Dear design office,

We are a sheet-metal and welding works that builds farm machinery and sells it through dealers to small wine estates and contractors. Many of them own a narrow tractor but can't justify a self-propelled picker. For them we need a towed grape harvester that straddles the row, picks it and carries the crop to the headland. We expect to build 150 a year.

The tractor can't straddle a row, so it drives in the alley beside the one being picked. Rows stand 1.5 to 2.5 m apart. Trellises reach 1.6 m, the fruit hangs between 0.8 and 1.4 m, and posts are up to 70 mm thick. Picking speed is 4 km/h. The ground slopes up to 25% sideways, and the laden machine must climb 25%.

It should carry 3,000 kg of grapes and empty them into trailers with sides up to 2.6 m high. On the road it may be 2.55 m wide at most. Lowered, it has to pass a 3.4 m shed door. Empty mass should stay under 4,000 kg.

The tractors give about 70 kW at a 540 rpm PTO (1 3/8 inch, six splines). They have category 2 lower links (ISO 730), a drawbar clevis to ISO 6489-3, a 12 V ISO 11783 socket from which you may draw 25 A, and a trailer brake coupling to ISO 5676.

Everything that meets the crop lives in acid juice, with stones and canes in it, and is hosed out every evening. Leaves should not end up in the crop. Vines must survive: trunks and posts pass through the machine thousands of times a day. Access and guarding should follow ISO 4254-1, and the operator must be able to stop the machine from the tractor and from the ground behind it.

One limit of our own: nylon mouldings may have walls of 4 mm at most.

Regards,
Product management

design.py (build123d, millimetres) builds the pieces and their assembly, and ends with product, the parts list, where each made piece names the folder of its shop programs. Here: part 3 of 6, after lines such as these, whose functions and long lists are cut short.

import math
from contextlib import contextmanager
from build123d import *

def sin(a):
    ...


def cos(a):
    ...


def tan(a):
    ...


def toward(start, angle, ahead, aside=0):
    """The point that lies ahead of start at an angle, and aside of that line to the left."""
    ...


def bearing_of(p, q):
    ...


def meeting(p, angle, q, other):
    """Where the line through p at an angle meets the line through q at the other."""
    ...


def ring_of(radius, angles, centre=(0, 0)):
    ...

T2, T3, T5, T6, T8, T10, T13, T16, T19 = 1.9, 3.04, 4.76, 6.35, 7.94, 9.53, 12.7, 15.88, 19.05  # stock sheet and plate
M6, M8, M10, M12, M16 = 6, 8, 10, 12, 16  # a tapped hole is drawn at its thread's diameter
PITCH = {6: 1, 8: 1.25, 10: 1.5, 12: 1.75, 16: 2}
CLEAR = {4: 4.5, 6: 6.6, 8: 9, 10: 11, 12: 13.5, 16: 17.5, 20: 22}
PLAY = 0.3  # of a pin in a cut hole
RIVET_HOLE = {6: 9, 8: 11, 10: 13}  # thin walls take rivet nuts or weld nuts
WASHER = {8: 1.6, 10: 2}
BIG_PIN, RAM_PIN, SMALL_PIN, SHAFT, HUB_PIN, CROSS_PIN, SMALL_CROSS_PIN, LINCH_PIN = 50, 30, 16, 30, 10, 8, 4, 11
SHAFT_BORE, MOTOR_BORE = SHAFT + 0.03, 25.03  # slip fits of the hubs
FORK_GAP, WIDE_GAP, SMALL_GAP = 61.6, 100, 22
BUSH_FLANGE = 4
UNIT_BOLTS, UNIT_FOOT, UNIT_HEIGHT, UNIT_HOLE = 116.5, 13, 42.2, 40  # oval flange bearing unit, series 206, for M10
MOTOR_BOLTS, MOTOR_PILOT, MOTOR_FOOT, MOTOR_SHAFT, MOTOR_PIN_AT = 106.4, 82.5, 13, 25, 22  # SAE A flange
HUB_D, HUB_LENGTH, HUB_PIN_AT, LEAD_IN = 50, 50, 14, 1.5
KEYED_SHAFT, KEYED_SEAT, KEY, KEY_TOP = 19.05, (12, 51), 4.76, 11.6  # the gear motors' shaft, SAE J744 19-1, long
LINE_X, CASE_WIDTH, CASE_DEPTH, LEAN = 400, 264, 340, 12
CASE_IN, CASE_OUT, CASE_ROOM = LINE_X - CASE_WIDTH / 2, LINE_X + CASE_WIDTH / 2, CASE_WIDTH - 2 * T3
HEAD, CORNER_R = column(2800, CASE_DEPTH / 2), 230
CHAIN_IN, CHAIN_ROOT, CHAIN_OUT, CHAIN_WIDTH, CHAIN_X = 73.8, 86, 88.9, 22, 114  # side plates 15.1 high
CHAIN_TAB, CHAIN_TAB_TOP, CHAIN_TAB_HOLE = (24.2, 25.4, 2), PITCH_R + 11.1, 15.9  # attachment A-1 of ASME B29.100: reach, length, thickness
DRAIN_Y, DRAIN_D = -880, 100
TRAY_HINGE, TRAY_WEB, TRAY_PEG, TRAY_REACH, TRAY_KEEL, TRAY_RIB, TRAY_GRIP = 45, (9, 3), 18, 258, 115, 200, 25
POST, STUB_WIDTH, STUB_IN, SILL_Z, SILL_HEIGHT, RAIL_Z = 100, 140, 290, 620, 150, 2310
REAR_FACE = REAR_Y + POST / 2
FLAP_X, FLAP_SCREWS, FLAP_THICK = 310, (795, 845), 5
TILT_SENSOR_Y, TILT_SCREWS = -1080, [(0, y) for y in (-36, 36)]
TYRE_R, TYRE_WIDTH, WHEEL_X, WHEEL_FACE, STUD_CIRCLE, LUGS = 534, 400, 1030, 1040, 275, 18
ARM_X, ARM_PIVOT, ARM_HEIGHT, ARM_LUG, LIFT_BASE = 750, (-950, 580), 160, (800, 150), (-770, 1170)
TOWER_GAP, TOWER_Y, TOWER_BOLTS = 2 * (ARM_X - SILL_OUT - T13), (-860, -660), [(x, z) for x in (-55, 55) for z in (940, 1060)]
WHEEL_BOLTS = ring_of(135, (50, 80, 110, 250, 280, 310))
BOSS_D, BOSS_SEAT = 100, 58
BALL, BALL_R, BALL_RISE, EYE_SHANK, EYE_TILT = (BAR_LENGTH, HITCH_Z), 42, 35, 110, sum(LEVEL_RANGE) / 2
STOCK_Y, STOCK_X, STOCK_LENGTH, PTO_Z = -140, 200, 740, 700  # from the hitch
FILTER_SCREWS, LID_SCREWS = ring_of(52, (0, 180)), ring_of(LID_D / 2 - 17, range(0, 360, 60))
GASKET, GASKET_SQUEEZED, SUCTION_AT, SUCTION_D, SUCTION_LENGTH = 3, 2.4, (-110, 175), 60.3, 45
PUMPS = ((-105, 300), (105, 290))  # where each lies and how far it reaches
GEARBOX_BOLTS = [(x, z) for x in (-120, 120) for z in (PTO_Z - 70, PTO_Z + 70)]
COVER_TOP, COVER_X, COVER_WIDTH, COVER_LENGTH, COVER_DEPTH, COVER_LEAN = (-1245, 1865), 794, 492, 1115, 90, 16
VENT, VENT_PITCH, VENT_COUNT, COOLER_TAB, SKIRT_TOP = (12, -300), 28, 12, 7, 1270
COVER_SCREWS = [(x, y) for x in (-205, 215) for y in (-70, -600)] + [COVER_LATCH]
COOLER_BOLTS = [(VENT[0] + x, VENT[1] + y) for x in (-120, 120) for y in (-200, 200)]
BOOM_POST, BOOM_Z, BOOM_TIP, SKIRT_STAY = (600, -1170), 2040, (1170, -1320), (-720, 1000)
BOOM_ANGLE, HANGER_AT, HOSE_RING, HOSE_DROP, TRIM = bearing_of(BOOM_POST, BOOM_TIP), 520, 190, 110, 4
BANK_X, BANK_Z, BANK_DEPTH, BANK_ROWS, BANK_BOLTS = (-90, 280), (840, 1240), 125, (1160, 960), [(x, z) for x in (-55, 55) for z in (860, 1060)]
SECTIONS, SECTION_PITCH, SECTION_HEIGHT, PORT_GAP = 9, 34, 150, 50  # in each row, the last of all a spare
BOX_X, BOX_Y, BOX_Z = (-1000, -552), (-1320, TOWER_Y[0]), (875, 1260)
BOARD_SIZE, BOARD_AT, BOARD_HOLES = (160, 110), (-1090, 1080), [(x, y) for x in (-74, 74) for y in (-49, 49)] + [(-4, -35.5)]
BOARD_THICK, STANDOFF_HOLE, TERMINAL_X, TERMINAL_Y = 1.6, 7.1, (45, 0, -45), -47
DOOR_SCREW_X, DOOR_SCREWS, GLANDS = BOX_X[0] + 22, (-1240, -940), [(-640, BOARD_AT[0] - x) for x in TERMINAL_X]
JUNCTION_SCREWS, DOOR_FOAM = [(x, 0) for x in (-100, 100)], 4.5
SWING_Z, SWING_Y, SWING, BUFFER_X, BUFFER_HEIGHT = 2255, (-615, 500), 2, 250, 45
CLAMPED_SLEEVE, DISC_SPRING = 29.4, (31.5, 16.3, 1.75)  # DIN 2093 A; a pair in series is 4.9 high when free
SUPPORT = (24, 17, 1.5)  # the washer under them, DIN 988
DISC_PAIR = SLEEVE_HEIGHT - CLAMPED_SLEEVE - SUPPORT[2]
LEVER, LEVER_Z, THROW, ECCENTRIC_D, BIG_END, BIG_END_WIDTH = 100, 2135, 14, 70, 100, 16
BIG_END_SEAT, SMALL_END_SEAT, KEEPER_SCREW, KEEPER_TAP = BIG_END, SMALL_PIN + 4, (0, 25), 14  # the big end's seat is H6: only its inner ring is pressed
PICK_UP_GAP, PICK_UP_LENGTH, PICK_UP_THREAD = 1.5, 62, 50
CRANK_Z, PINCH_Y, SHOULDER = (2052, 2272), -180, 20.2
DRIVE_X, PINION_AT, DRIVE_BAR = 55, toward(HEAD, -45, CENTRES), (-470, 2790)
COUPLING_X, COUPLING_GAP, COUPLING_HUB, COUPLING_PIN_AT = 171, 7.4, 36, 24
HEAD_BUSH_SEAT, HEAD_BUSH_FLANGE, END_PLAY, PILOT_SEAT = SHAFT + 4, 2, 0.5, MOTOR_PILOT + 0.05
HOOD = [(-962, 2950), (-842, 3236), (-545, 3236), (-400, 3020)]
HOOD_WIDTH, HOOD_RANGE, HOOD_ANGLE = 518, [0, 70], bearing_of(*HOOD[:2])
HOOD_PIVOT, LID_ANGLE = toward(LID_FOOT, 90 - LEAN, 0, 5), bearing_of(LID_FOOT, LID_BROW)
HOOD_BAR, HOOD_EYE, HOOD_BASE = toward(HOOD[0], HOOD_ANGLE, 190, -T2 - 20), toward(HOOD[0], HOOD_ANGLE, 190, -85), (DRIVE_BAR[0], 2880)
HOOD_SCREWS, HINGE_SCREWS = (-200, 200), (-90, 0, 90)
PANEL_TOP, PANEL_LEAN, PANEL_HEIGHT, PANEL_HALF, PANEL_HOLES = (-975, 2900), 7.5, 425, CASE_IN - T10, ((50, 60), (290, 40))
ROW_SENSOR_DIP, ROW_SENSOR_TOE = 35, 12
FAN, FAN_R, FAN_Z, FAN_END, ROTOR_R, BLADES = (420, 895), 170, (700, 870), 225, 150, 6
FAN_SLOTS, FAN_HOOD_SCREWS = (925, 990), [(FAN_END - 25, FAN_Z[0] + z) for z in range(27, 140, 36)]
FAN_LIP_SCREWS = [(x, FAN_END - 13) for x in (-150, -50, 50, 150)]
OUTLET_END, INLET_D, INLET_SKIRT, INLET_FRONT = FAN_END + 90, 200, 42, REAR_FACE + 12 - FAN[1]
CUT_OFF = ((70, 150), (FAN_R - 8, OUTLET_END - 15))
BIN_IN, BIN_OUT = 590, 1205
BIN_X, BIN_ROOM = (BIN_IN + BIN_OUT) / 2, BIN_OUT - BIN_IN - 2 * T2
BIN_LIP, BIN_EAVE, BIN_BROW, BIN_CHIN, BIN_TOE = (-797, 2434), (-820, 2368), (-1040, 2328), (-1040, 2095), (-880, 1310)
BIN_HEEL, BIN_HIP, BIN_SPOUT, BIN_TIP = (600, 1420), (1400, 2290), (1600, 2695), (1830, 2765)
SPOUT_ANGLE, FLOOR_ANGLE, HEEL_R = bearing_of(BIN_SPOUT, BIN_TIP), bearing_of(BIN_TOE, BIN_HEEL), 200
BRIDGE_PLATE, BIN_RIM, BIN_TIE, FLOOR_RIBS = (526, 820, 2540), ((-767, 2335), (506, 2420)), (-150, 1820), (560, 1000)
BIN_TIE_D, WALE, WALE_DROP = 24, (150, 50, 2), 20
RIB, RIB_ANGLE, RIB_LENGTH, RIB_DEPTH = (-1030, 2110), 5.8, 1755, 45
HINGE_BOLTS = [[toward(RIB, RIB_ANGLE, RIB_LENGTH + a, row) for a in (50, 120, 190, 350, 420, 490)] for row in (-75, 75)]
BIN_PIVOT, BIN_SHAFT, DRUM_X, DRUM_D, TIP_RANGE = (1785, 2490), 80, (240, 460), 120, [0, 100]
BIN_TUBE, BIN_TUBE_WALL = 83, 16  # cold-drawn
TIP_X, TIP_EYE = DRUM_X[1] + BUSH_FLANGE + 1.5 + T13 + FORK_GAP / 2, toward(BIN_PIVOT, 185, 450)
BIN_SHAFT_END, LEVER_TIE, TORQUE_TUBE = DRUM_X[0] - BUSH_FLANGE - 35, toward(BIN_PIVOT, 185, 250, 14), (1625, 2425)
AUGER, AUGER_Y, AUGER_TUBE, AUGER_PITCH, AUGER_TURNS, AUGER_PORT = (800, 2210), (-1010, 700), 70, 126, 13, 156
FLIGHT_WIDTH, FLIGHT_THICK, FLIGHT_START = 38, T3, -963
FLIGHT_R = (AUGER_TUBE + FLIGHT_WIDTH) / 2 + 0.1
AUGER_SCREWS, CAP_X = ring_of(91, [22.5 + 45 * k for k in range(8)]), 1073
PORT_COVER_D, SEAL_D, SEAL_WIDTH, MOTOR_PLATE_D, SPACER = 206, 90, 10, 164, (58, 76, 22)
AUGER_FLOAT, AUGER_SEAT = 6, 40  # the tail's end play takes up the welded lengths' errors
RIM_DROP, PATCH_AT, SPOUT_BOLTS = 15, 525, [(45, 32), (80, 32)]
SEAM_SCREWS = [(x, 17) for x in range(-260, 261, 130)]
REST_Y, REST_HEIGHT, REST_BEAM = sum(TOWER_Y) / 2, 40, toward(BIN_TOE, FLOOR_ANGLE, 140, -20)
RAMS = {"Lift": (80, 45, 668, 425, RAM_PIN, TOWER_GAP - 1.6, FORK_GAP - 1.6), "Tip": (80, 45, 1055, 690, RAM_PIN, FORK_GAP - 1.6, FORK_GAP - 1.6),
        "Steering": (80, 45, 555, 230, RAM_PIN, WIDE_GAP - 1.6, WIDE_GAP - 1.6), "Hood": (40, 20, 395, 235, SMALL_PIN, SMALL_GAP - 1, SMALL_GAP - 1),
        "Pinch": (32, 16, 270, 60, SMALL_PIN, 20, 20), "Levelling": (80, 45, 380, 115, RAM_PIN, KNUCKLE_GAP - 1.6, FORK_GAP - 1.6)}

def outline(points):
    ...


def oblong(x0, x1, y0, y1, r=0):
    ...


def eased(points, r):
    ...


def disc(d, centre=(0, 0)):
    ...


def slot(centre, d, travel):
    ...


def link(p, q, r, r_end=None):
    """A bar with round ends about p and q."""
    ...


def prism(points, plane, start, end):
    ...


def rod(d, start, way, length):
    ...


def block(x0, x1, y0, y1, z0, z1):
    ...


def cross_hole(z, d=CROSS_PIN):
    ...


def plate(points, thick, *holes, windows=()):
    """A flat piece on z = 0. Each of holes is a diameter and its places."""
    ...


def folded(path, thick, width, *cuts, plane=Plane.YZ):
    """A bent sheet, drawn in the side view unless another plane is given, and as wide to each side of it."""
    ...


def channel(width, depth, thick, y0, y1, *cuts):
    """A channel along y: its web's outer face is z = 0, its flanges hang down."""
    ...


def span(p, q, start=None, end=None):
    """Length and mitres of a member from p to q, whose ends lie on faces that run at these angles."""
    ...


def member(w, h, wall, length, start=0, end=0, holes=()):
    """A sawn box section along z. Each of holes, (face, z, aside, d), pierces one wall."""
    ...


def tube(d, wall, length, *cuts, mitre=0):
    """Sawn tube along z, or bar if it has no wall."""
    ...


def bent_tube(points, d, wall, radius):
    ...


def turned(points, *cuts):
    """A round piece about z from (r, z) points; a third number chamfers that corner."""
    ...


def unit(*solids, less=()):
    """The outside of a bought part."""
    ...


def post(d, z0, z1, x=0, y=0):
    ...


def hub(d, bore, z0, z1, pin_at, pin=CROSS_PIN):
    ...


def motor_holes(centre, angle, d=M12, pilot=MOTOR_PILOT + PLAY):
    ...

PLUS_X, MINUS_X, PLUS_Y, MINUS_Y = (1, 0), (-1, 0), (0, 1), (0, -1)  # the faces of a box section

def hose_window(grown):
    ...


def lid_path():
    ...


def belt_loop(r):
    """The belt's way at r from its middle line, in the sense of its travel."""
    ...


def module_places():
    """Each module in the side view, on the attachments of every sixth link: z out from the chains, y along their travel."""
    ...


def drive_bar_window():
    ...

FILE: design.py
def make_drive_motor_plate():
    """The motor's pilot and the drive shaft's bush are bored in one set-up, which fixes the gears' centres."""
    (a, b), (c, d), (y, z) = HEAD, PINION_AT, DRIVE_BAR
    corners = [(a - 40, b + 38, 30), (a - 40, b - 50, 40), (c - 45, d - 72, 50), (c + 45, d - 72, 60), (y + 52, z - 45, 25), (y + 52, b + 38, 20)]
    return plate(corners, T13, *motor_holes(PINION_AT, 45, pilot=PILOT_SEAT), (HEAD_BUSH_SEAT, [HEAD]), windows=[drive_bar_window()])


def make_drive_shaft_arm():
    return plate(link(DRIVE_BAR, HEAD, 56, 36), T13, (HEAD_BUSH_SEAT, [HEAD]), windows=[drive_bar_window()])


def make_hood_ram_lug():
    """Stands on y = 0; the pin lies 60 above."""
    return plate([(-22, 0), (22, 0), (19, 79, 18), (-19, 79, 18)], T6, (SMALL_PIN + PLAY, [(0, 60)]))


def make_hood_lug():
    rise = math.dist(HOOD_BAR, HOOD_EYE) - 20
    return plate([(-14, 0), (14, 0), (19, rise + 19, 16), (-19, rise + 19, 16)], T6, (SMALL_PIN + PLAY, [(0, rise)]))


LID_IN = CASE_IN - 3


def make_lid():
    return folded(lid_path()[::-1], T2, CASE_OUT + 2 - LID_IN)


def make_lid_cheek():
    return plate([toward(HOOD[0], HOOD_ANGLE, 90, -1), (HOOD[1][0] + 1, HOOD[1][1] - 1, 6), (HOOD[2][0] - 6, HOOD[2][1] - 1, 6), (-515, 3160, 6),
                  (-780, 3060, 20)], T3)


def make_outer_lid_cheek():
    foot, brow, crown, tail = lid_path()
    return plate(eased([toward(foot, LID_ANGLE, 40), brow, crown, tail, (tail[0] - 40, tail[1] - 45)], 6), T2)


def make_lid_lip():
    """Closes the gap behind the lid."""
    return plate(oblong(-CASE_ROOM / 2, CASE_ROOM / 2, 35, 80, 3), 3)

def make_hood_bar():
    half = LID_IN - T3
    return member(40, 40, 3, 2 * half, holes=[(PLUS_Y, half + x, 0, RIVET_HOLE[6]) for x in HOOD_SCREWS])


def make_hood():
    at, out = toward(HOOD[0], HOOD_ANGLE, 190, -5), toward((0, 0), HOOD_ANGLE, 0, 1)
    return folded(HOOD[::-1], T2, HOOD_WIDTH, *[rod(CLEAR[6], (x, *at), (0, *out), 10) for x in HOOD_SCREWS])


def make_hood_handle():
    return plate([(0, 0), (80, 0), (35, 105, 12), (0, 105, 12)], T6, (26, [(24, 62)]))


def make_front_panel():
    half, low = PANEL_HALF, -PANEL_HEIGHT
    corners = [prism([(s * (half - 40), low), (s * (half + 1), low), (s * (half + 1), low + 85), (s * (half - 8), low + 85), (s * (half - 8), low + 75)],
                     Plane.XY, -100, 1) for s in (1, -1)]
    screws = [rod(CLEAR[6], (-half - 1, -down, -back), (1, 0, 0), 2 * half + 2) for down, back in PANEL_HOLES]
    return channel(2 * half, 78, T2, low, 0, *corners, *screws, post(CLEAR[8], -5, 1, 0, low + 25), post(CLEAR[8], -5, 1, half - 50, low + 60))


# ---------------------------------------------------------------- fans
def fan_plate():
    r, face = FAN_R, REAR_FACE + T6 - FAN[1]
    return [(-70, face), (70, face), (r, -r / 2, r / 2), (r, FAN_END), (-r, FAN_END), (-r, -r / 2, r / 2)]


def make_fan_top():
    return plate(fan_plate(), T13, *motor_holes((0, 0), 0, M10), (M6, FAN_LIP_SCREWS))


def make_fan_floor():
    """Roofs the trough from wall to wall."""
    half = [fan_plate()[1], (78, INLET_FRONT), (FAN_R, INLET_FRONT, 8), (FAN_R, FAN_END)]
    return plate(half + [(-p[0], *p[1:]) for p in half[::-1]], T3, (INLET_D, [(0, 0)]))


def make_inlet_skirt():
    """Laps the trough's wall at every height of the fan."""
    return plate([(INLET_FRONT, 0), (INLET_FRONT, -INLET_SKIRT, 8), (FAN_END, -INLET_SKIRT, 8), (FAN_END, 0)], T3)


def make_fan_wrap():
    r, height = FAN_R, FAN_Z[1] - FAN_Z[0] - T3
    with BuildPart() as part:
        with BuildSketch():
            add(outline([(r, FAN_END), (-r, FAN_END), (-r, -r, r), (r, -r, r)]))
            add(outline([(r - T3, FAN_END), (T3 - r, FAN_END), (T3 - r, T3 - r, r - T3), (r - T3, T3 - r, r - T3)]), mode=Mode.SUBTRACT)
        extrude(amount=height)
        add([rod(RIVET_HOLE[6], (-r - 1, y, z - FAN_Z[0] - T3), (1, 0, 0), 2 * r + 2) for y, z in FAN_HOOD_SCREWS], mode=Mode.SUBTRACT)
    return part.part


def make_fan_bracket():
    x = LINE_X - FAN[0]
    return plate(oblong(-78, 78, FAN_Z[0] - 5, FAN_SLOTS[1] + 40, 8), T6, windows=[oblong(x - 4.5, x + 4.5, z - 34.5, z + 9.5, 4.5) for z in FAN_SLOTS])


HOOD_DROOP, FAN_LIP = 28, (FAN_END + 4, FAN_Z[1] + T13 + 3)


def make_fan_hood():
    """Its mouth is open, so that whole leaves and shoots pass."""
    def flat(y, z):
        return toward((0, 0), HOOD_DROOP, y - FAN_LIP[0], z - FAN_LIP[1])
    width = 2 * (FAN_R + T2)
    front = prism([(0, 1), (0, -12), flat(FAN_END - 45, FAN_Z[1] - 15), flat(FAN_END - 45, FAN_Z[0]), flat(OUTLET_END, FAN_Z[0]), (215, -70),
                   (215, -300), (-200, -300), (-200, 1)], Plane.YZ, -width, width)
    screws = [rod(CLEAR[6], (-width, *flat(*at)), (1, 0, 0), 2 * width) for at in FAN_HOOD_SCREWS]
    return channel(width, 220, T2, -100, 215, front, *screws)


def make_fan_hood_lip():
    return plate(oblong(6 - FAN_R, FAN_R - 6, FAN_END - 26, FAN_LIP[0] - 1, 3), T3, (CLEAR[6], FAN_LIP_SCREWS))


def outlet_height(y):
    """The room between the floor and the top of the fan's hood."""
    return FAN_LIP[1] - (y - FAN_LIP[0]) * tan(HOOD_DROOP) - T2 / cos(HOOD_DROOP) - FAN_Z[0] - T3


def make_outlet_floor():
    return plate(oblong(-FAN_R, FAN_R, FAN_END + 1, OUTLET_END), T3)


def make_cut_off():
    """Peels the air off the rotor on the side where the blades run back into the housing."""
    length, high = math.dist(*CUT_OFF), FAN_Z[1] - FAN_Z[0] - T3 - 4
    return plate([(0, 0), (length, 0), (length, outlet_height(CUT_OFF[1][1]) - 4), (0.7 * length, high), (0, high)], T3)


def make_fan_strip():
    y = FAN_HOOD_SCREWS[0][0]
    return plate(oblong(y - 13, y + 13, FAN_Z[0] + 12, FAN_Z[1] - 20, 3), T3, (CLEAR[6], FAN_HOOD_SCREWS))


def make_fan_flap():
    """Fends the vine off the housing."""
    return plate(oblong(20, FAN_END - 8, FAN_Z[0] - 25, FAN_Z[1] - 15, 6), FLAP_THICK, (CLEAR[6], FAN_HOOD_SCREWS))


def make_rotor_disc():
    return plate(disc(2 * ROTOR_R), T5, (HUB_D + PLAY, [(0, 0)]))


def make_rotor_blade():
    return plate([(45, 0), (ROTOR_R - 4, 0), (ROTOR_R - 4, 125, 6), (124, 125, 6), (45, 40, 6)], T3)


ROTOR_HUB, KEYWAY = KEYED_SEAT[1] - KEYED_SEAT[0] + END_PLAY, (KEY + 0.03, KEY_TOP + 0.2)


def make_rotor_hub():
    """The end screw draws it against the shaft's shoulder."""
    r = (KEYED_SHAFT + 0.03) / 2
    return turned([(r, 0, 0.5), (HUB_D / 2, 0, 1), (HUB_D / 2, ROTOR_HUB, 1), (r, ROTOR_HUB, 0.5)],
                  block(0, KEYWAY[1], -KEYWAY[0] / 2, KEYWAY[0] / 2, 0, ROTOR_HUB))


def make_rotor_washer():
    return plate(disc(32), T3, (CLEAR[6], [(0, 0)]))


# ---------------------------------------------------------------- bins
def bin_wall(rim, *holes):
    lower = [BIN_EAVE, BIN_BROW, BIN_CHIN, (*BIN_TOE, 4), (*BIN_HEEL, HEEL_R + T3), BIN_HIP, BIN_SPOUT, toward(BIN_SPOUT, SPOUT_ANGLE, 110),
             toward(BIN_SPOUT, SPOUT_ANGLE, 90, 60)]
    return plate(lower + rim, T2, (CLEAR[6], [toward(BIN_SPOUT, SPOUT_ANGLE, *at) for at in SPOUT_BOLTS]), *holes)


def make_outer_bin_wall():
    y0, y1, z = BRIDGE_PLATE
    return bin_wall([(y1, z), (y0, z), (BIN_LIP[0], BIN_EAVE[1] + 25)], (CLEAR[10], sum(HINGE_BOLTS, [])), (BIN_TIE_D + PLAY, [BIN_TIE]))


def make_inner_bin_wall():
    y0, y1, z = BRIDGE_PLATE
    return bin_wall([(y1, z), (y0, z), *eased(BIN_RIM[::-1], 15)], (CLEAR[10], sum(HINGE_BOLTS, [])), (BIN_TIE_D + PLAY, [BIN_TIE]))


NOSE_SEAM, BACK_SEAM, SPOUT_SEAM = toward(BIN_CHIN, bearing_of(BIN_CHIN, BIN_TOE), 60), toward(BIN_HEEL, bearing_of(BIN_HEEL, BIN_HIP), 140), toward(BIN_SPOUT,
    SPOUT_ANGLE, 30)


def bin_nose(s):
    x, z = s * (AUGER[0] - BIN_X), AUGER[1]
    holes = [(AUGER_PORT, (0, 0)), *[(CLEAR[6], at) for at in AUGER_SCREWS]]
    return folded([BIN_LIP, BIN_EAVE, BIN_BROW, BIN_CHIN, NOSE_SEAM], T3, BIN_ROOM,
                  *[rod(d, (x + dx, BIN_BROW[0] - 1, z + dz), (0, 1, 0), 6) for d, (dx, dz) in holes])


def make_left_bin_nose():
    return bin_nose(1)


def make_right_bin_nose():
    return bin_nose(-1)


def make_bin_floor():
    return folded([NOSE_SEAM, BIN_TOE, (*BIN_HEEL, HEEL_R), BACK_SEAM], T3, BIN_ROOM)


def make_bin_back():
    return folded([BACK_SEAM, BIN_HIP, BIN_SPOUT, SPOUT_SEAM], T3, BIN_ROOM)


def make_spout_lip():
    length = math.dist(SPOUT_SEAM, BIN_TIP)
    return channel(BIN_ROOM, 62, T2, 0, length, prism([(length - 70, -63), (length + 1, -63), (length + 1, -24)], Plane.YZ, -BIN_ROOM, BIN_ROOM),
                   *[rod(CLEAR[6], (-BIN_ROOM, along - math.dist(BIN_SPOUT, SPOUT_SEAM), -up), (1, 0, 0), 2 * BIN_ROOM) for along, up in SPOUT_BOLTS],
                   *[post(CLEAR[6], -5, 1, *at) for at in SEAM_SCREWS])


def make_seam_strip():
    """Backs the seam between the bin and its spout lip."""
    return plate(oblong(8 - BIN_ROOM / 2, BIN_ROOM / 2 - 8, -18, 32, 4), T3, (CLEAR[6], SEAM_SCREWS))


def make_bin_bridge():
    y0, y1, z = BRIDGE_PLATE
    return folded([(y1, z - 45), (y1, z), (y0, z), (y0, z - 110)], T3, BIN_ROOM)


def make_bin_rim():
    return member(40, 40, 2, math.dist(*BIN_RIM))


def make_floor_rib():
    return member(40, 40, 2, BIN_ROOM)


def make_rest_beam():
    return member(100, 40, 4, BIN_ROOM)


WALE_ENDS = [meeting(toward(BIN_TIE, FLOOR_ANGLE, 0, -WALE_DROP), FLOOR_ANGLE, toward(p, bearing_of(p, q), 0, T3), bearing_of(p, q))
             for p, q in ((BIN_CHIN, BIN_TOE), (BIN_HEEL, BIN_HIP))]


def make_bin_wale():
    """Inside each wall from nose to back: it halves the sheet's span, and leads the crop's pressure into the tie."""
    tie = math.dist(WALE_ENDS[0], toward(BIN_TIE, FLOOR_ANGLE, 0, -WALE_DROP))
    return member(*WALE, *span(*WALE_ENDS, bearing_of(BIN_CHIN, BIN_TOE), bearing_of(BIN_HEEL, BIN_HIP)),
                  holes=[(face, tie, WALE_DROP, BIN_TIE_D + 0.5) for face in (PLUS_Y, MINUS_Y)])


def make_bin_tie():
    """Holds the two walls together against the load."""
    return tube(BIN_TIE_D, 0, BIN_OUT - BIN_IN + T3)


def make_tie_plate():
    return plate(disc(90), T3, (BIN_TIE_D + PLAY, [(0, 0)]))


def make_bin_patch():
    """Doubles the outer wall at its foot; its lug takes a prop or a sling."""
    return plate([(-155, 0), (-70, 0), (-45, -60, 15), (45, -60, 15), (70, 0), (155, 0), (155, 25, 10), (0, 85, 300), (-155, 25, 10)], T5, (26, [(0, -32)]))


def make_bin_handle():
    return bent_tube([(-245, 0), (-245, 95), (245, 95), (245, 0)], 21.3, 2, 45)


def make_auger_hanger():
    z = BRIDGE_PLATE[2] - T3
    return plate([(-90, z), (-40, AUGER[1] - 40, 30), (40, AUGER[1] - 40, 30), (90, z)], T8, (AUGER_SEAT, [(0, AUGER[1])]))


def rib(base, crown, depth, thick, length):
    """A trapezoid rib along y that stands on z = 0 by its edges."""
    lift = thick * cos(bearing_of((crown / 2, 0), (base / 2, depth)))
    return folded([(base / 2, lift), (crown / 2, depth), (-crown / 2, depth), (-base / 2, lift)], thick, length, plane=Plane.XZ.offset(-length / 2))


def make_bin_rib():
    return rib(190, 130, RIB_DEPTH, T2, RIB_LENGTH - 5)


def make_hinge_rib():
    return rib(112, 76, RIB_DEPTH - T10, T3, 760)


def make_inspection_cap():
    return plate(disc(110), T3)


def make_cap_boss():
    return plate(disc(50), T5)


def make_bolt_strip():
    origin = toward(RIB, RIB_ANGLE, RIB_LENGTH, -75)
    return plate(oblong(25, 515, -18, 18, 4), T13, (M10, [(math.dist(origin, at), 0) for at in HINGE_BOLTS[0]]))


def make_hinge_plate():
    y, z = BIN_PIVOT
    front = [toward(RIB, RIB_ANGLE, RIB_LENGTH, side) for side in (100, -100)]
    corners = [*eased(front, 6), (1540, 2270, 60), (y + 40, z - 110, 40), (y + 90, z - 10, 40), (y + 40, z + 115, 30), (1480, 2475, 500)]
    return plate(corners, T10, (BIN_TUBE + PLAY, [BIN_PIVOT]), (CLEAR[10], sum(HINGE_BOLTS, [])))


def make_cradle_plate():
    return folded([(1450, 2305), (1540, 2290), (BIN_PIVOT[0] + 20, 2395)], T6, BIN_OUT - BIN_IN)


def make_hinge_shaft():
    """The journal is turned on the tube, with a lead-in for the bushes."""
    length, shoulder, bore = BIN_OUT + T10 + 8 - BIN_SHAFT_END, DRUM_X[1] + BUSH_FLANGE + END_PLAY - BIN_SHAFT_END, BIN_TUBE / 2 - BIN_TUBE_WALL
    return turned([(bore, 0), (BIN_SHAFT / 2, 0, 3), (BIN_SHAFT / 2, shoulder), (BIN_TUBE / 2, shoulder + 3), (BIN_TUBE / 2, length), (bore, length)],
                  cross_hole(18))


def make_shaft_cap():
    return plate(oblong(-50, 50, -50, 50, 10), T6)


def make_shaft_plug():
    return plate(disc(BIN_TUBE - 2 * BIN_TUBE_WALL - PLAY), T3)


def make_torque_tube():
    return member(120, 120, 5, BIN_OUT - BIN_IN)


def make_shaft_collar():
    return hub(104, BIN_SHAFT + 0.2, 2, 34, 18)


def make_tip_lever():
    return plate(link(BIN_PIVOT, TIP_EYE, 72, 42), T13, (BIN_TUBE + PLAY, [BIN_PIVOT]), (RAM_PIN + PLAY, [TIP_EYE]))


def make_lever_tie():
    return member(120, 80, 8, BIN_IN - T10 - TIP_X - FORK_GAP / 2 - T13)


def make_lever_spacer():
    return member(120, 80, 8, FORK_GAP)


def make_auger_tube():
    return tube(AUGER_TUBE, 3, AUGER_Y[1] - AUGER_Y[0])


def flight_face(hand, width=FLIGHT_WIDTH):
    """The flight's upper (1) or lower (-1) face, cut through the axis. The sheet is steepest at the tube, so its section is widest there."""
    radii = (FLIGHT_R - width / 2, FLIGHT_R, FLIGHT_R + width / 2)
    return Edge.make_three_point_arc(*[(r, hand * FLIGHT_THICK / 2 * math.hypot(1, AUGER_PITCH / (math.tau * r))) for r in radii])


def make_auger_flight():
    """A sectional flight: a split ring of sheet, pressed to one turn."""
    upper, lower = flight_face(1), flight_face(-1)
    with BuildPart() as part:
        with BuildSketch(Plane.XZ):
            with BuildLine():
                add([upper, lower])
                Line(upper @ 0, lower @ 0)
                Line(upper @ 1, lower @ 1)
            make_face()
        sweep(path=Edge.make_helix(AUGER_PITCH, AUGER_PITCH, FLIGHT_R), is_frenet=True)
    return part.part


PORT_COVER_Y = BIN_BROW[0] - GASKET_SQUEEZED - T13
AUGER_FACE = PORT_COVER_Y - T19 - T13  # where the motor's flange lies


def make_auger_hub():
    length = AUGER_Y[0] - AUGER_FACE - 12
    r, bore = AUGER_TUBE / 2, MOTOR_BORE / 2
    return turned([(bore, 0, 0.5), (r, 0, 1), (r, length), (r - 3.1, length), (r - 3.1, length + 12, 1), (bore, length + 12, 0.5)],
                  cross_hole(MOTOR_PIN_AT - 12))


def make_auger_stub():
    r = AUGER_TUBE / 2
    return turned([(0, -12), (r - 3.1, -12, 1), (r - 3.1, 0), (r, 0), (r, 12, 1), (SHAFT / 2 - 0.1, 12), (SHAFT / 2 - 0.1, 65, 2), (0, 65)])


def make_auger_bush():
    return turned([(SHAFT / 2 + 0.1, 0, 1), (27, 0), (27, 8), (20.045, 8), (20.045, 38, 1), (SHAFT / 2 + 0.1, 38)])


def make_port_gasket():
    return plate(disc(PORT_COVER_D), GASKET, (AUGER_PORT, [(0, 0)]), (CLEAR[6], AUGER_SCREWS))


def make_port_cover():
    """Its lip seal runs on the auger's stainless hub."""
    return plate(disc(PORT_COVER_D), T13, (SEAL_D, [(0, 0)]), (CLEAR[6], AUGER_SCREWS))


def make_motor_spacer():
    """Two hold the motor off the cover: its shaft stays dry, and what passes either seal drips out between them."""
    near, far, half = SPACER
    return plate(oblong(near, far, -half, half, 3), T19)


def make_auger_motor_plate():
    return plate(disc(MOTOR_PLATE_D), T13, *motor_holes((0, 0), 90, pilot=PILOT_SEAT))


# ---------------------------------------------------------------- cooler cover and black box
def make_cooler_cover():
    half, low = COVER_WIDTH / 2, -COVER_LENGTH
    grid = [(i - (VENT_COUNT - 1) / 2, j - (VENT_COUNT - 1) / 2) for i in range(VENT_COUNT) for j in range(VENT_COUNT)]
    vents = [block(x - 10, x + 10, y - 10, y + 10, -5, 1) for x,
             y in ((VENT[0] + i * VENT_PITCH, VENT[1] + j * VENT_PITCH) for i, j in grid if abs(i) > 1 or abs(j) > 2)]
    corner = prism([(-half - 1, -790), (10 - half, -790), (-70, -830), (20, low), (-half - 1, low)], Plane.XY, -100, 1)
    return channel(COVER_WIDTH, COVER_DEPTH, T2, low, 0, *vents, corner, *[post(CLEAR[8], -5, 1, *at) for at in COVER_SCREWS])


def make_cover_skirt():
    top, foot = (toward(COVER_TOP, 90 - COVER_LEAN, -down, -20) for down in (10, COVER_LENGTH - 15))
    return plate(eased([top, foot, (-640, foot[1]), (-640, SKIRT_TOP), (-1010, SKIRT_TOP), (-1125, 1825)], 10), T2, (CLEAR[8], [SKIRT_STAY]))


BOX_MIDDLE = (BOX_X[0] + BOX_X[1]) / 2


def make_box_shell():
    (y0, y1), (z0, z1) = BOX_Y, BOX_Z
    screws = [post(RIVET_HOLE[6], z1 - 5, z1 + 1, DOOR_SCREW_X - BOX_MIDDLE, y) for y in DOOR_SCREWS]
    return folded([(y1, z1), (y0, z1), (y0, z0 + T3)], T3, BOX_X[1] - BOX_X[0] - 2 * T3, *screws)


def make_box_floor():
    return plate(oblong(BOX_X[0] + T3, BOX_X[1] - T3, *BOX_Y), T3, (RIVET_HOLE[6], [(DOOR_SCREW_X, y) for y in DOOR_SCREWS]), (25.5, GLANDS))


def make_box_back():
    return plate(oblong(BOX_X[0] + T3, BOX_X[1] - T3, BOX_Z[0] + T3, BOX_Z[1] - T3), T3, (CLEAR[10], [(x - ARM_X, z) for x, z in TOWER_BOLTS]))


def make_box_end():
    (y0, y1), (z0, z1) = BOX_Y, BOX_Z
    return plate([(y1, z1), (y0, z1, 2.6 * T3), (y0, z0), (y1, z0)], T3, (STANDOFF_HOLE, [(BOARD_AT[0] - x, BOARD_AT[1] + y) for x, y in BOARD_HOLES]))


def make_box_door():
    height, middle = BOX_Z[1] - BOX_Z[0] + 2 * T2, sum(BOX_Y) / 2
    return channel(height, 42, T2, BOX_Y[0] - middle, BOX_Y[1] - middle,
                   *[rod(CLEAR[6], (-height, y - middle, -22 - T2), (1, 0, 0), 2 * height) for y in DOOR_SCREWS])


def make_door_pull():
    """Stands on y = 0."""
    return plate([(-40, 0), (40, 0), (34, 32, 10), (-34, 32, 10)], T3, windows=[slot((0, 17), 14, 18)])


def make_door_gasket():
    """Closed-cell EPDM, squeezed to the thickness of the box's sheet."""
    (y0, y1), (z0, z1) = BOX_Y, BOX_Z
    return plate(oblong(y0, y1, z0 + 0.5, z1 - 0.5, 3), DOOR_FOAM, windows=[oblong(y0 + 12, y1 - 12, z0 + 12, z1 - 12, 6)])


def make_control_board():
    return plate(oblong(-BOARD_SIZE[0] / 2, BOARD_SIZE[0] / 2, -BOARD_SIZE[1] / 2, BOARD_SIZE[1] / 2), BOARD_THICK, (4.3, BOARD_HOLES))


# ---------------------------------------------------------------- bought parts
HEXAGONS = {6: (10, 4, 5.2), 8: (13, 5.3, 6.8), 10: (16, 6.4, 8.4), 12: (18, 7.5, 10.8), 16: (24, 10, 14.8), 20: (30, 12.5, 18)}  # across flats, head, nut
WELD_NUTS = {6: (10, 5), 8: (14, 6.5), 10: (17, 8), 12: (19, 9.5)}  # DIN 928: across flats, height
RIVET_NUTS = {6: (6, 17), 8: (7, 21), 10: (8, 25)}  # where the thread begins and ends


def hexagon(flats, z0, z1):
    return prism(ring_of(flats / 2 / cos(30), range(0, 360, 60)), Plane.XY, z0, z1)


def make_bolt(d, length):
    return unit(hexagon(HEXAGONS[d][0], 0, HEXAGONS[d][1]), post(d, -length, 0))


def make_button_screw(d, length):
    return turned([(0, -length), (d / 2, -length), (d / 2, 0), (0.875 * d, 0), (0.875 * d, 0.08 * d), (0.79 * d, 0.22 * d), (0.35 * d, 0.55 * d),
                   (0, 0.55 * d)])


def make_nut(d):
    return unit(hexagon(HEXAGONS[d][0], 0, HEXAGONS[d][2]), less=[post(d, 0, 30)])


def make_lock_nut(d):
    flats, _, high = HEXAGONS[d]
    return unit(hexagon(flats, 0, high), post(0.9 * flats, high, high + 0.3 * d), less=[post(d, 0, 30)])


def make_weld_nut(d):
    half, high = WELD_NUTS[d][0] / 2, WELD_NUTS[d][1]
    return unit(block(-half, half, -half, half, 0, high), less=[post(d, 0, 30)])


def make_rivet_nut(d):
    """Flush, with a closed end; its thin head and the bulge behind the wall are left out"""
    start, end = RIVET_NUTS[d]
    return unit(post(RIVET_HOLE[d], -end - 3, 0), less=[post(d, -end, 0), post(d + 0.8, -start, 0)])


def make_washer(d):
    return unit(post(2 * d, 0, WASHER[d]), less=[post(1.05 * d, 0, 3)])


def make_spring_pin(d, length):
    return unit(post(d + 0.04, -length / 2, length / 2), less=[post(0.6 * d, -length, length)])


def make_shoulder_screw(length=SHOULDER):
    return unit(post(12, -18, 0), post(SMALL_PIN, 0, length), post(24, length, length + 11), less=[hexagon(8, length + 5, length + 12)])


def make_disc_springs():
    """Two in series, rim to rim, as the screw has pressed them down by 0.8, on the washer that spreads their force over the sleeve."""
    rim, bore, thick = DISC_SPRING[0] / 2, DISC_SPRING[1] / 2, DISC_SPRING[2]
    lower = [(bore, thick), (bore, 0), (bore + 1.5, 0), (rim, DISC_PAIR / 2 - thick)]
    discs = turned([*lower, *[(r, DISC_PAIR - z) for r, z in lower[::-1]], (rim - 1.5, DISC_PAIR / 2)])
    return unit(post(SUPPORT[0], 0, SUPPORT[2]) - post(SUPPORT[1], 0, SUPPORT[2]), Pos(0, 0, SUPPORT[2]) * discs)


def make_tray_screw():
    return unit(post(8, -13, 0), post(10, 0, TRAY_GRIP), post(16, TRAY_GRIP, TRAY_GRIP + 7), less=[hexagon(5, TRAY_GRIP + 3, TRAY_GRIP + 8)])


def flanged_bush(bore, d, length, flange=BUSH_FLANGE):
    """The flange bears on z = 0."""
    return unit(post(d + 0.04, -length, 0), post(d + 10, 0, flange), less=[post(bore, -length, flange)])


def make_pivot_bush():
    return flanged_bush(BIG_PIN + 0.05, BOSS_SEAT, 45)


def make_swing_bush():
    return flanged_bush(RAM_PIN + 0.05, RAM_PIN + 6, 22)


def make_drum_bush():
    return flanged_bush(BIN_SHAFT + 0.2, BIN_SHAFT + 10, 55)


def make_small_end_bush():
    return flanged_bush(SMALL_PIN + 0.08, SMALL_END_SEAT, 16, 2.9)


def make_head_bush():
    return flanged_bush(SHAFT + 0.1, HEAD_BUSH_SEAT, 20, HEAD_BUSH_FLANGE)


def oval_flange(bolts, wide, thick):
    ends = [(s * (bolts / 2 + 15), e * 13, 10) for s, e in ((1, -1), (1, 1), (-1, 1), (-1, -1))]
    return prism([*ends[:2], (0, wide / 2 + 6, wide / 2), *ends[2:], (0, -wide / 2 - 6, wide / 2)], Plane.XY, 0, thick)


def make_bearing_housing():
    return unit(oval_flange(UNIT_BOLTS, 80, UNIT_FOOT), post(78, 0, 31),
                less=[post(44.2, 0, 31), post(52.2, 11.9, 22.1), *[post(11.5, 0, 20, s * UNIT_BOLTS / 2) for s in (1, -1)]])


def make_bearing_insert():
    return unit(post(44, 2, UNIT_HEIGHT), post(52, 12, 22), less=[post(SHAFT - 0.02, 0, UNIT_HEIGHT)])


def make_big_end_outer_ring():
    return unit(post(BIG_END, 0, BIG_END_WIDTH), less=[post(81.2, 0, BIG_END_WIDTH), post(88.2, 4.9, 11.1)])


def make_big_end_inner_ring():
    return unit(post(81, 0, BIG_END_WIDTH), post(88, 5, 11), less=[post(ECCENTRIC_D, 0, BIG_END_WIDTH)])


def motor_case(length, hole):
    """The flange bears on z = 0; the shaft points to -z."""
    body = [oval_flange(MOTOR_BOLTS, 92, MOTOR_FOOT), post(MOTOR_PILOT, -6, 0), post(76, 0, 40), prism(oblong(-39, 39, -45, 45, 18), Plane.XY, 40, length),
            block(-30, 30, 40, 58, 45, length - 25)]
    return unit(*body, less=[post(MOTOR_SHAFT + 0.2, -6, 20), post(40.2, 19.9, 40.1), *[post(hole, 0, 20, s * MOTOR_BOLTS / 2) for s in (1, -1)]])


def make_orbital_motor():
    return motor_case(150, CLEAR[12])


def make_gear_motor():
    return motor_case(115, 11.1)


def make_motor_shaft():
    return unit(post(MOTOR_SHAFT, -56, 20), post(40, 20, 40), less=[cross_hole(-MOTOR_PIN_AT)])


def make_keyed_motor_shaft():
    """With its key on +x and a tapped end."""
    shoulder, end = KEYED_SEAT
    return unit(post(KEYED_SHAFT, -end, 0), post(MOTOR_SHAFT, -shoulder, 20), post(40, 20, 40), block(0, KEY_TOP, -KEY / 2, KEY / 2, 3 - end, -shoulder - 4),
                less=[post(M6, -end, 16 - end)])


def make_coupling_hub():
    """Its sprocket stands on z = 0; the teeth are left out"""
    return unit(post(70, 0, 7.2), post(HUB_D, 0, COUPLING_HUB), less=[post(SHAFT_BORE, 0, COUPLING_HUB), cross_hole(COUPLING_PIN_AT, HUB_PIN)])


def make_coupling_chain():
    """The duplex chain that is wrapped round both sprockets, and lets their shafts lie a little out of line."""
    return unit(post(77, -16.5, 16.5), less=[post(53, -17, 17), *[post(70, z, z + 7.2) for z in (COUPLING_GAP / 2, -COUPLING_GAP / 2 - 7.2)]])


def make_grease_nipple():
    return unit(post(M8, -6, 0), hexagon(9, 0, 3), turned([(0, 3), (3.2, 3), (2.4, 6.5), (3.25, 8), (2, 10.5), (0, 10.5)]))


def make_auger_seal():
    """Its back lies on z = 0, and its lip faces the crop."""
    lip, rim = AUGER_TUBE / 2 - 0.3, SEAL_D / 2 + 0.1
    return turned([(lip + 1.5, 0), (rim, 0), (rim, SEAL_WIDTH, 0.5), (rim - 2.5, SEAL_WIDTH), (rim - 2.5, 3), (lip + 4, 3), (lip + 4, SEAL_WIDTH - 1),
                   (lip + 1.5, SEAL_WIDTH - 1), (lip, SEAL_WIDTH - 2.5)])


def make_drain_port():
    """A ferrule that is welded on at z = 0, shut by its cap and toggle clamp."""
    return unit(post(DRAIN_D + 6, 0, 22), post(134, 14, 30), block(-10, 10, 60, 105, 14, 30), less=[post(DRAIN_D, 0, 21.5)])


def make_tilt_sensor():
    return unit(block(-20, 20, -45, 45, 0, 5), prism(oblong(-20, 20, -25, 25, 5), Plane.XY, 0, 30), less=[post(CLEAR[6], 0, 5, *at) for at in TILT_SCREWS])


def make_side_reflector():
    return unit(prism(oblong(-20, 20, -45, 45, 5), Plane.XY, 0, 7))


def ram_sizes(kind):
    bore, d, closed, stroke, pin, base_eye, rod_eye = RAMS[kind]
    eye = pin + 2
    return bore, d, pin, eye, eye + 12, closed - eye - 22, closed, stroke, base_eye, rod_eye


def make_ram_barrel(kind):
    """Along z from the base eye, whose pin lies along y."""
    bore, d, pin, eye, floor, end, closed, stroke, width, _ = ram_sizes(kind)
    big = bore > 50
    solids = [rod(2 * eye, (0, -width / 2, 0), (0, 1, 0), width), block(-eye / 2, eye / 2, -min(width, bore) / 2 + 2, min(width, bore) / 2 - 2, 0, floor),
              post(bore + (15 if big else 10), floor - 8, end)]
    if big:
        solids.append(Rot(0, 0, 90 * (kind == "Levelling")) * block(40, 85, -28, 28, 170, 260))  # holding valve
    return unit(*solids, less=[post(bore, floor, floor + stroke + 25), post(d + 0.2, floor, end), rod(pin + 0.15, (0, -100, 0), (0, 1, 0), 200)])


def make_ram_rod(kind):
    """Back along -z from the rod eye."""
    bore, d, pin, eye, floor, end, closed, stroke, _, width = ram_sizes(kind)
    solids = [rod(2 * eye, (0, -width / 2, 0), (0, 1, 0), width), post(d, floor - closed, -eye / 2), post(bore - 0.2, floor - closed, floor - closed + 25)]
    return unit(*solids, less=[rod(pin + 0.15, (0, -100, 0), (0, 1, 0), 200)])


WHEEL_MOTOR_LENGTH = WHEEL_FACE - ARM_X - POST / 2 - T19
STUDS = ring_of(STUD_CIRCLE / 2, range(0, 360, 45))


def make_wheel_motor():
    case = [post(310, 0, 35), post(270, 0, 130), post(200, 0, WHEEL_MOTOR_LENGTH - 32)]
    return unit(*case, less=[post(120.4, 60, 300), post(160.4, 79.8, 110.2), *[post(16, 0, 28, *at) for at in WHEEL_BOLTS]])


def make_wheel_hub():
    """The wheel lies on z = 0; eight M20 studs on a 275 circle, pilot 220."""
    return unit(post(325, -28, 0), post(220, 0, 22), post(120, 62 - WHEEL_MOTOR_LENGTH, 0), post(160, 80 - WHEEL_MOTOR_LENGTH, 110 - WHEEL_MOTOR_LENGTH),
                *[post(20, 0, 36, *at) for at in STUDS])


def make_rim():
    """13 x 20, about z from the middle of the tyre."""
    face = WHEEL_FACE - WHEEL_X
    seat = [(278, 172), (278, 165), (254, 165), (254, 110), (232, 85), (232, -60), (254, -90), (254, -165), (278, -165), (278, -172)]
    inside = [(247, -172), (247, -93), (225, -63), (225, 25), (175, face), (110.5, face), (110.5, face + 10), (172, face + 10), (225, 37), (225, 88),
              (247, 113), (247, 172)]
    return turned(seat + inside, *[post(CLEAR[20], 0, 30, *at) for at in STUDS])

def make_tyre():
    half = TYRE_WIDTH / 2

    def casing(r):
        side = [(254, 165), (279, 165), (300, 186, 30), (400, half + 4, 200), (r - 14, 186, 22 if r > 500 else 50)]
        return side + [(r + 1, 0, 900)] + [(p[0], -p[1], *p[2:]) for p in side[::-1]]

    air = [(254, 140), (300, 160), (400, 180), (465, 150), (474, 0), (465, -150), (400, -180), (300, -160), (254, -140)]
    lugs = []
    for k in range(2 * LUGS):
        s = 1 if k % 2 else -1
        bar = [(-70, -12 * s), (-32, -12 * s), (78, 150 * s), (92, 215 * s), (48, 215 * s), (34, 158 * s)]
        lugs.append(Rot(0, 0, 180 * k / LUGS) * prism(bar, Plane.YZ, 440, TYRE_R + 5))
    with BuildPart() as part:
        revolve(Plane.XZ * outline([(400, 100), (440, 197), (TYRE_R - 16, 190), (TYRE_R, 70), (TYRE_R, -70), (TYRE_R - 16, -190), (440, -197),
                                    (400, -100)]), Axis.Z)
        add(Compound(lugs), mode=Mode.INTERSECT)
        revolve(Plane.XZ * outline(casing(TYRE_R - 38)), Axis.Z)
        revolve(Plane.XZ * outline(air), Axis.Z, mode=Mode.SUBTRACT)
    return part.part


def chain_tabs(e):
    """The middle of each attachment's hole, on the chain that lies on side e of its belt."""
    return [at * Pos(-e * CHAIN_TAB_HOLE, 0) for at in module_places()]


def make_chain(e):
    """Its bent attachments point to the belt's middle, each with a nut welded under it."""
    def band(outer, inner, half):
        return prism(belt_loop(outer), Plane.YZ, -half, half) - prism(belt_loop(inner), Plane.YZ, -half, half)
    (reach, length, thick), (flats, high), web = CHAIN_TAB, WELD_NUTS[6], CHAIN_TAB_HOLE - 7
    attachment = unit(block(CHAIN_TAB_HOLE - reach, web, -length / 2, length / 2, -thick, 0), block(web - thick, web, -length / 2, length / 2, -10, 0),
                      block(-flats / 2, flats / 2, -flats / 2, flats / 2, -thick - high, 0), less=[post(M6, -thick - high, 0), post(6.8, -thick, 0)])
    return unit(band(CHAIN_OUT, CHAIN_IN, CHAIN_WIDTH / 2), *[at * Rot(0, 0, 90 - 90 * e) * attachment for at in chain_tabs(e)],
                less=[prism(belt_loop(CHAIN_ROOT + 0.05), Plane.YZ, -4.75, 4.75)])


def make_module_screw():
    return unit(make_button_screw(M6, 12), post(13.6, 0, 1.2))


def make_towing_eye():
    """About the ball's middle; its shank points to -x."""
    return unit(post(2 * BALL_R + 40, -16, 16), prism([(-45, -16), (-45, 16), (-EYE_SHANK, 28), (-EYE_SHANK, -28)], Plane.XZ, -40, 40),
                less=[Solid.make_sphere(BALL_R + 0.1)])


def make_towing_ball():
    return unit(Solid.make_sphere(BALL_R), post(38, -WIDE_GAP / 2 + 0.5, WIDE_GAP / 2 - 0.5), less=[post(RAM_PIN + 0.15, -60, 60)])


def make_pump_gearbox():
    """The flange lies on z = 0; the step-up gearbox and its two rows of pumps stand on it."""
    pumps = [prism(oblong(x - 62, x + 62, -65, 65, 20), Plane.XY, 70, length) for x, length in PUMPS]
    return unit(prism(oblong(-165, 165, -92, 92, 20), Plane.XY, 0, 72), *pumps,
                less=[post(35.2, 0, 40), post(55.2, 19.9, 40.1), *[post(12, 0, 22, x, z - PTO_Z) for x, z in GEARBOX_BOLTS]])


def make_pto_stub():
    """1 3/8 inch, six splines, ISO 500."""
    return unit(post(35, -90, 20), post(55, 20, 40))


def make_pto_shaft():
    return turned([(0, -430), (40, -430), (40, -200), (66, -165), (66, -75), (30, -60), (30, -20), (17.48, -20), (17.48, -90), (0, -90)])


def make_return_filter():
    body = [oval_flange(104, 88, 10), post(68, -170, 0), post(84, 0, 50), turned([(0, 50), (58, 50), (58, 80, 10), (0, 80)]),
            rod(42, (0, 0, 30), (-0.35, 0.94, 0), 105)]
    return unit(*body, less=[post(CLEAR[6], 0, 12, *at) for at in FILTER_SCREWS])


def make_breather():
    return turned([(0, -10), (8, -10), (8, 0), (14, 0), (14, 12), (22, 12), (22, 38, 5), (0, 38)])


def make_speed_sensor():
    """Its sensing face is z = 0; the two nuts set the gap."""
    return unit(post(M12, 0, PICK_UP_THREAD), post(10.5, 0, PICK_UP_LENGTH))


def make_sensor_nut():
    return unit(hexagon(17, 0, 4), less=[post(M12, 0, 4)])


def make_junction_box():
    return unit(block(-110, 110, -25, 25, 0, 5), prism(oblong(-85, 85, -30, 30, 8), Plane.XY, 0, 40),
                less=[post(CLEAR[6], 0, 5, *at) for at in JUNCTION_SCREWS])


def make_edge_trim():
    lips = [prism(hose_window(TRIM + grown), Plane.XY, z0, z1) for grown, z0, z1 in ((6, -2, 0), (0, 0, T6), (1.2, T6, T6 + 2))]
    return unit(*lips, less=[prism(hose_window(0), Plane.XY, -3, T6 + 3)])


def make_valve_bank():
    """Two stacks on one plate. Each has nine sections with their solenoids, and its inlet at the outer end; the ports face forward."""
    solids, half = [block(*BANK_X, *BANK_Z, 0, 12)], SECTION_HEIGHT / 2
    for z in BANK_ROWS:
        solids += [block(*BANK_X, z - 38, z + 38, 12, 100), block(BANK_X[0] + SECTIONS * SECTION_PITCH, BANK_X[1], z - half, z + half, 12, BANK_DEPTH)]
        for x in (BANK_X[0] + (k + 0.5) * SECTION_PITCH for k in range(SECTIONS)):
            solids += [block(x - 16, x + 16, z - 50, z + 50, 12, BANK_DEPTH), rod(30, (x, z - half, 70), (0, 1, 0), SECTION_HEIGHT)]
    return unit(*solids, less=[post(CLEAR[10], 0, 12, *at) for at in BANK_BOLTS])


def make_oil_cooler():
    """The core lies on z = 0, with its fan behind."""
    tabs = [block(x - VENT[0] - 18, x - VENT[0] + 18, -216, 216, -COOLER_TAB, 0) for x, y in COOLER_BOLTS[::2]]
    return unit(block(-172, 172, -178, 178, -65, 0), post(300, -105, -60), post(90, -135, -100), *tabs,
                less=[post(CLEAR[8], -COOLER_TAB, 1, x - VENT[0], y - VENT[1]) for x, y in COOLER_BOLTS])


def on_stud(*solids):
    """A fitting that stands on z = 0, with an M8 stud below."""
    return unit(*solids, post(8, -16, 0))


def make_rear_lamp():
    return on_stud(turned([(0, 0), (70, 0), (70, 38, 12), (0, 38)]))


def make_work_lamp():
    return on_stud(post(24, 0, 30), prism(oblong(-48, 48, -38, 38, 12), Plane.XY, 28, 80))


def make_row_sensor():
    """Its stalk hangs below the panel. The two transducers look ahead and down, each at one shoulder of the row."""
    dip = ROW_SENSOR_DIP + PANEL_LEAN
    return on_stud(block(-22, 22, -150, 18, 0, 32), *[rod(30, (16 * e, -128, 16), (e * tan(ROW_SENSOR_TOE), -sin(dip), -cos(dip)), 50) for e in (1, -1)])


def make_swing_buffer():
    return unit(post(40, 0, BUFFER_HEIGHT), post(8, -10, 0))


def make_bin_rest():
    return unit(post(100, 0, REST_HEIGHT), post(16, -16, 0))


def make_stop_button():
    return unit(turned([(0, -40), (11, -40), (11, 0), (16, 0), (16, 14), (21, 18), (21, 32, 5), (0, 32)]))


def make_button_nut():
    return unit(hexagon(28, 0, 6), less=[post(22, 0, 6)])


def make_beacon():
    return turned([(0, 0), (12, 0), (12, -50), (20, -50), (24, 5), (62, 20), (62, 45), (56, 115, 25), (0, 115)])


def make_fixed_hinge_leaf():
    """About its pin, which lies along x; the leaf hangs down y with its back on z = -5."""
    knuckles = [rod(10, (x, 0, 0), (1, 0, 0), 60) for x in (-125, 65)]
    leaf = block(-125, 125, -32, -6, -5, -3)
    return unit(*knuckles, rod(5, (-125, 0, 0), (1, 0, 0), 250), leaf, *[block(x, x + 60, -7, 0, -5, -3) for x in (-125, 65)],
                less=[post(CLEAR[6], -6, 0, x, -22) for x in HINGE_SCREWS])


def make_moving_hinge_leaf():
    back = -5 * cos(90 - LEAN - LID_ANGLE)
    return unit(rod(9.8, (-64.7, 0, 0), (1, 0, 0), 129.4), block(-125, 125, 6, 32, back, back + 2), block(-64.7, 64.7, 1, 7, back, back + 2),
                less=[rod(5.2, (-70, 0, 0), (1, 0, 0), 140)])


def make_standoff():
    return unit(post(STANDOFF_HOLE, 0, 12), less=[post(4, 0, 12)])


def make_board_screw():
    return turned([(0, -6), (2, -6), (2, 0), (4, 0), (4, 1.4), (2.45, 3.1), (0, 3.1)])


def make_cable_gland():
    return unit(hexagon(30, 0, 8), post(28, 8, 28), post(25, -12, 0), less=[post(12, -12, 28)])


def make_gland_nut():
    return unit(hexagon(30, 0, 5), less=[post(25, 0, 5)])


# ---------------------------------------------------------------- where everything goes, in the order of assembly
EAST, REAR, UP = Vector(1, 0, 0), Vector(0, 1, 0), Vector(0, 0, 1)
SIDES = ((1, "left"), (-1, "right"))
DARK, ORANGE, BLACK, STAINLESS, ZINC = "#33383e paint", "#f39314 paint", "#141516 paint", "stainless steel", "zinc steel"
S355, S235, BOLT_STEEL, ALLOY = "structural steel S355", "mild steel S235", "bolt steel 23MnB4", "aluminium 5052-H32"
INOX, MARTENSITIC = "stainless steel 304", "stainless steel 420"
WASHERS = {"Washer": ("ISO7089", INOX), "Sealing washer": ("NYLON", "PA6")}
places, bodies, joins, order = {}, {"frame": []}, [], []
joints, loops, couples, drives, stops, springs, bends, limbs, fasteners, pin_seats = [], [], [], [], [], [], [], [], {}, {}
benches = [("frame", order)]


def aim(at, z, x=None):
    return Location(Plane(origin=at, z_dir=z, x_dir=x))


def axis_of(place, way=(0, 0, 1)):
    return (place * Pos(*way)).position - place.position


def flat(angle):
    """A direction of the side view."""
    return Vector(0, cos(angle), sin(angle))


def side(x):
    """For a piece that is drawn in the side view."""
    return aim((x, 0, 0), EAST, REAR)


def flank(s, x, thick, at=(0, 0), angle=0):
    """A plate of the side view that lies from x outward, on side s."""
    return side(x if s > 0 else -x - thick) * Pos(*at) * Rot(0, 0, angle)


def facing(s, x, y, thick, z=0):
    """A plate of the front view that lies from y rearward, turned over for the right side."""
    return aim((s * x, y + thick * (s > 0), z), -s * REAR, s * EAST)


def level(s, x, y, z, thick):
    return aim((s * x, y, z + thick * (s < 0)), s * UP, s * EAST)


def tilted(x, at, angle):
    """Its y runs at this angle in the side view."""
    return Pos(x, *at) * Rot(angle, 0, 0)


def run(x, p, q):
    return aim((x, *p), flat(bearing_of(p, q)), flat(bearing_of(p, q) + 90))


def across(x, at, angle=0):
    return aim((x, *at), EAST, flat(angle))


def step(names, way, go, then=()):
    """The way out from its place: so far in one direction, and then by further moves."""
    steps, way = benches[-1][1], way.normalized()
    moves = {"path": [[round(v, 3) for v in move] for move in (way * go, *then)]} if then else {"from": [round(v, 5) for v in way], "travel": go}
    steps.append({"put": names, **(moves if steps else {})})


def note(piece, at, body=None, **joined):
    places.setdefault(piece, []).append(at)
    name = f"{piece}-{len(places[piece])}"
    bodies.setdefault(body or benches[-1][0], []).append(name)
    joins.extend([name, other, how] for how, others in joined.items() for other in (others if isinstance(others, list) else [others]))
    return name


def fit(piece, at, way=None, go=200, body=None, then=(), **joined):
    """Puts in one copy, or a list of them; it comes along its own z unless a way is given."""
    spots = at if isinstance(at, list) else [at]
    names = [note(piece, spot, body, **joined) for spot in spots]
    step(names, way or axis_of(spots[0]), go, then)
    return names if isinstance(at, list) else names[0]


def fit_unit(first, second, way, go=120, then=()):
    """The two parts of one bought unit go in together."""
    step([first, second], way, go, then)
    return [first, second]


@contextmanager
def bench(name, way, go=400, body=None, then=()):
    """What is built inside is built aside, and then put in as one. Weldments are painted before their bushes, bearings and screws go in."""
    benches.append((body or benches[-1][0], []))
    yield
    order.append({"group": name, "steps": benches.pop()[1]})
    step(["@" + name], way, go, then)


def fastener(name, standard, make, *sizes, material=INOX, **more):
    finish = {INOX: STAINLESS, MARTENSITIC: STAINLESS, "PA6": "white plastic"}.get(material, ZINC)
    fasteners[name] = ({"bought": standard, "finish": finish, "material": material, **more}, make, sizes)
    return name


def thread(male, d, pitch, z0, z1, at=(0, 0)):
    return {"male": male, "d": d, "pitch": pitch, "from": [*at, z0], "to": [*at, z1]}


def bolts(d, length, frame, spots, button=False, nuts=None, washer=None, body=None, then=(), nut_then=()):
    """Screws that clamp the frame's z = 0, with lock nuts so far below it. Those without a nut that stay put take thread-locking compound."""
    size, seats, grade = f"M{d}x{length}", [frame * Pos(*at) for at in spots], INOX if d < 12 else BOLT_STEEL
    if washer:
        fit(fastener(f"{washer} M{d}", f"{WASHERS[washer][0]} M{d}", make_washer, d, material=WASHERS[washer][1]), seats, go=5, body=body)
        seats = [at * Pos(0, 0, WASHER[d]) for at in seats]
    title, standard, make = ("Button screw", "ISO7380", make_button_screw) if button else ("Bolt", "ISO4017", make_bolt)
    names = fit(fastener(f"{title} {size}", f"{standard} {size}", make, d, length, material=grade), seats, go=length + 2, body=body, then=then)
    if nuts:
        lock_nuts(d, behind(frame, spots, nuts), nut_then)
    return names


def behind(frame, spots, depth):
    return [frame * Pos(*at, -depth) * Rot(180, 0, 0) for at in spots]


def nut(d, at, way=None, go=None, body=None):
    return fit(fastener(f"Nut M{d}", f"ISO4032 M{d}", make_nut, d, material=INOX if d < 12 else BOLT_STEEL), at, way, go or 2 * d, body)


def lock_nuts(d, at, then=()):
    return fit(fastener(f"Lock nut M{d}", f"ISO7040 M{d}", make_lock_nut, d), at, go=2 * d, then=then)


def weld_nuts(d, at, on):
    """Stainless up to M8, on the stainless sheets; steel above."""
    flats, high = WELD_NUTS[d]
    kind = fastener(f"Weld nut M{d}", f"square weld nut M{d}, DIN 928", make_weld_nut, d, material=INOX if d < 10 else S235,
                    threads=[thread(False, d, PITCH[d], 0, high)])
    return fit(kind, at, go=10, weld=on)


def rivet_nuts(d, frame, spots, on):
    start, end = RIVET_NUTS[d]
    kind = fastener(f"Rivet nut M{d}", f"closed-end blind rivet nut M{d}, knurled", make_rivet_nut, d, threads=[thread(False, d, PITCH[d], -start, -end)])
    return fit(kind, [frame * Pos(*at) for at in spots], go=end + 5, crimp=on)


def wall_frame(s, x, out):
    """The face at x on side s that looks outward (out = 1) or inward, and what turns side-view points into its own."""
    return aim((s * x, 0, 0), s * out * EAST, s * out * REAR), lambda spots: [(s * out * y, z) for y, z in spots]


def wall_bolts(d, length, s, x, out, spots, **more):
    frame, own = wall_frame(s, x, out)
    return bolts(d, length, frame, own(spots), **more)


def wall_nuts(d, s, x, out, spots, on):
    """Weld nuts on the face at x that looks outward or inward."""
    frame, own = wall_frame(s, x, out)
    return weld_nuts(d, [frame * Pos(*at) for at in own(spots)], on)


def spring_pin(frame, z, length, through, d=CROSS_PIN, body=None, then=(), sunk=0):
    """Along the frame's x, at its height z."""
    kind = fastener(f"Spring pin {d}x{length}", f"ISO8752 spring pin {d}x{length}", make_spring_pin, d, length, material=MARTENSITIC)
    return fit(kind, frame * Pos(0, 0, z) * Rot(0, 90, 0), go=length + sunk + 5, body=body, then=then, press=through)
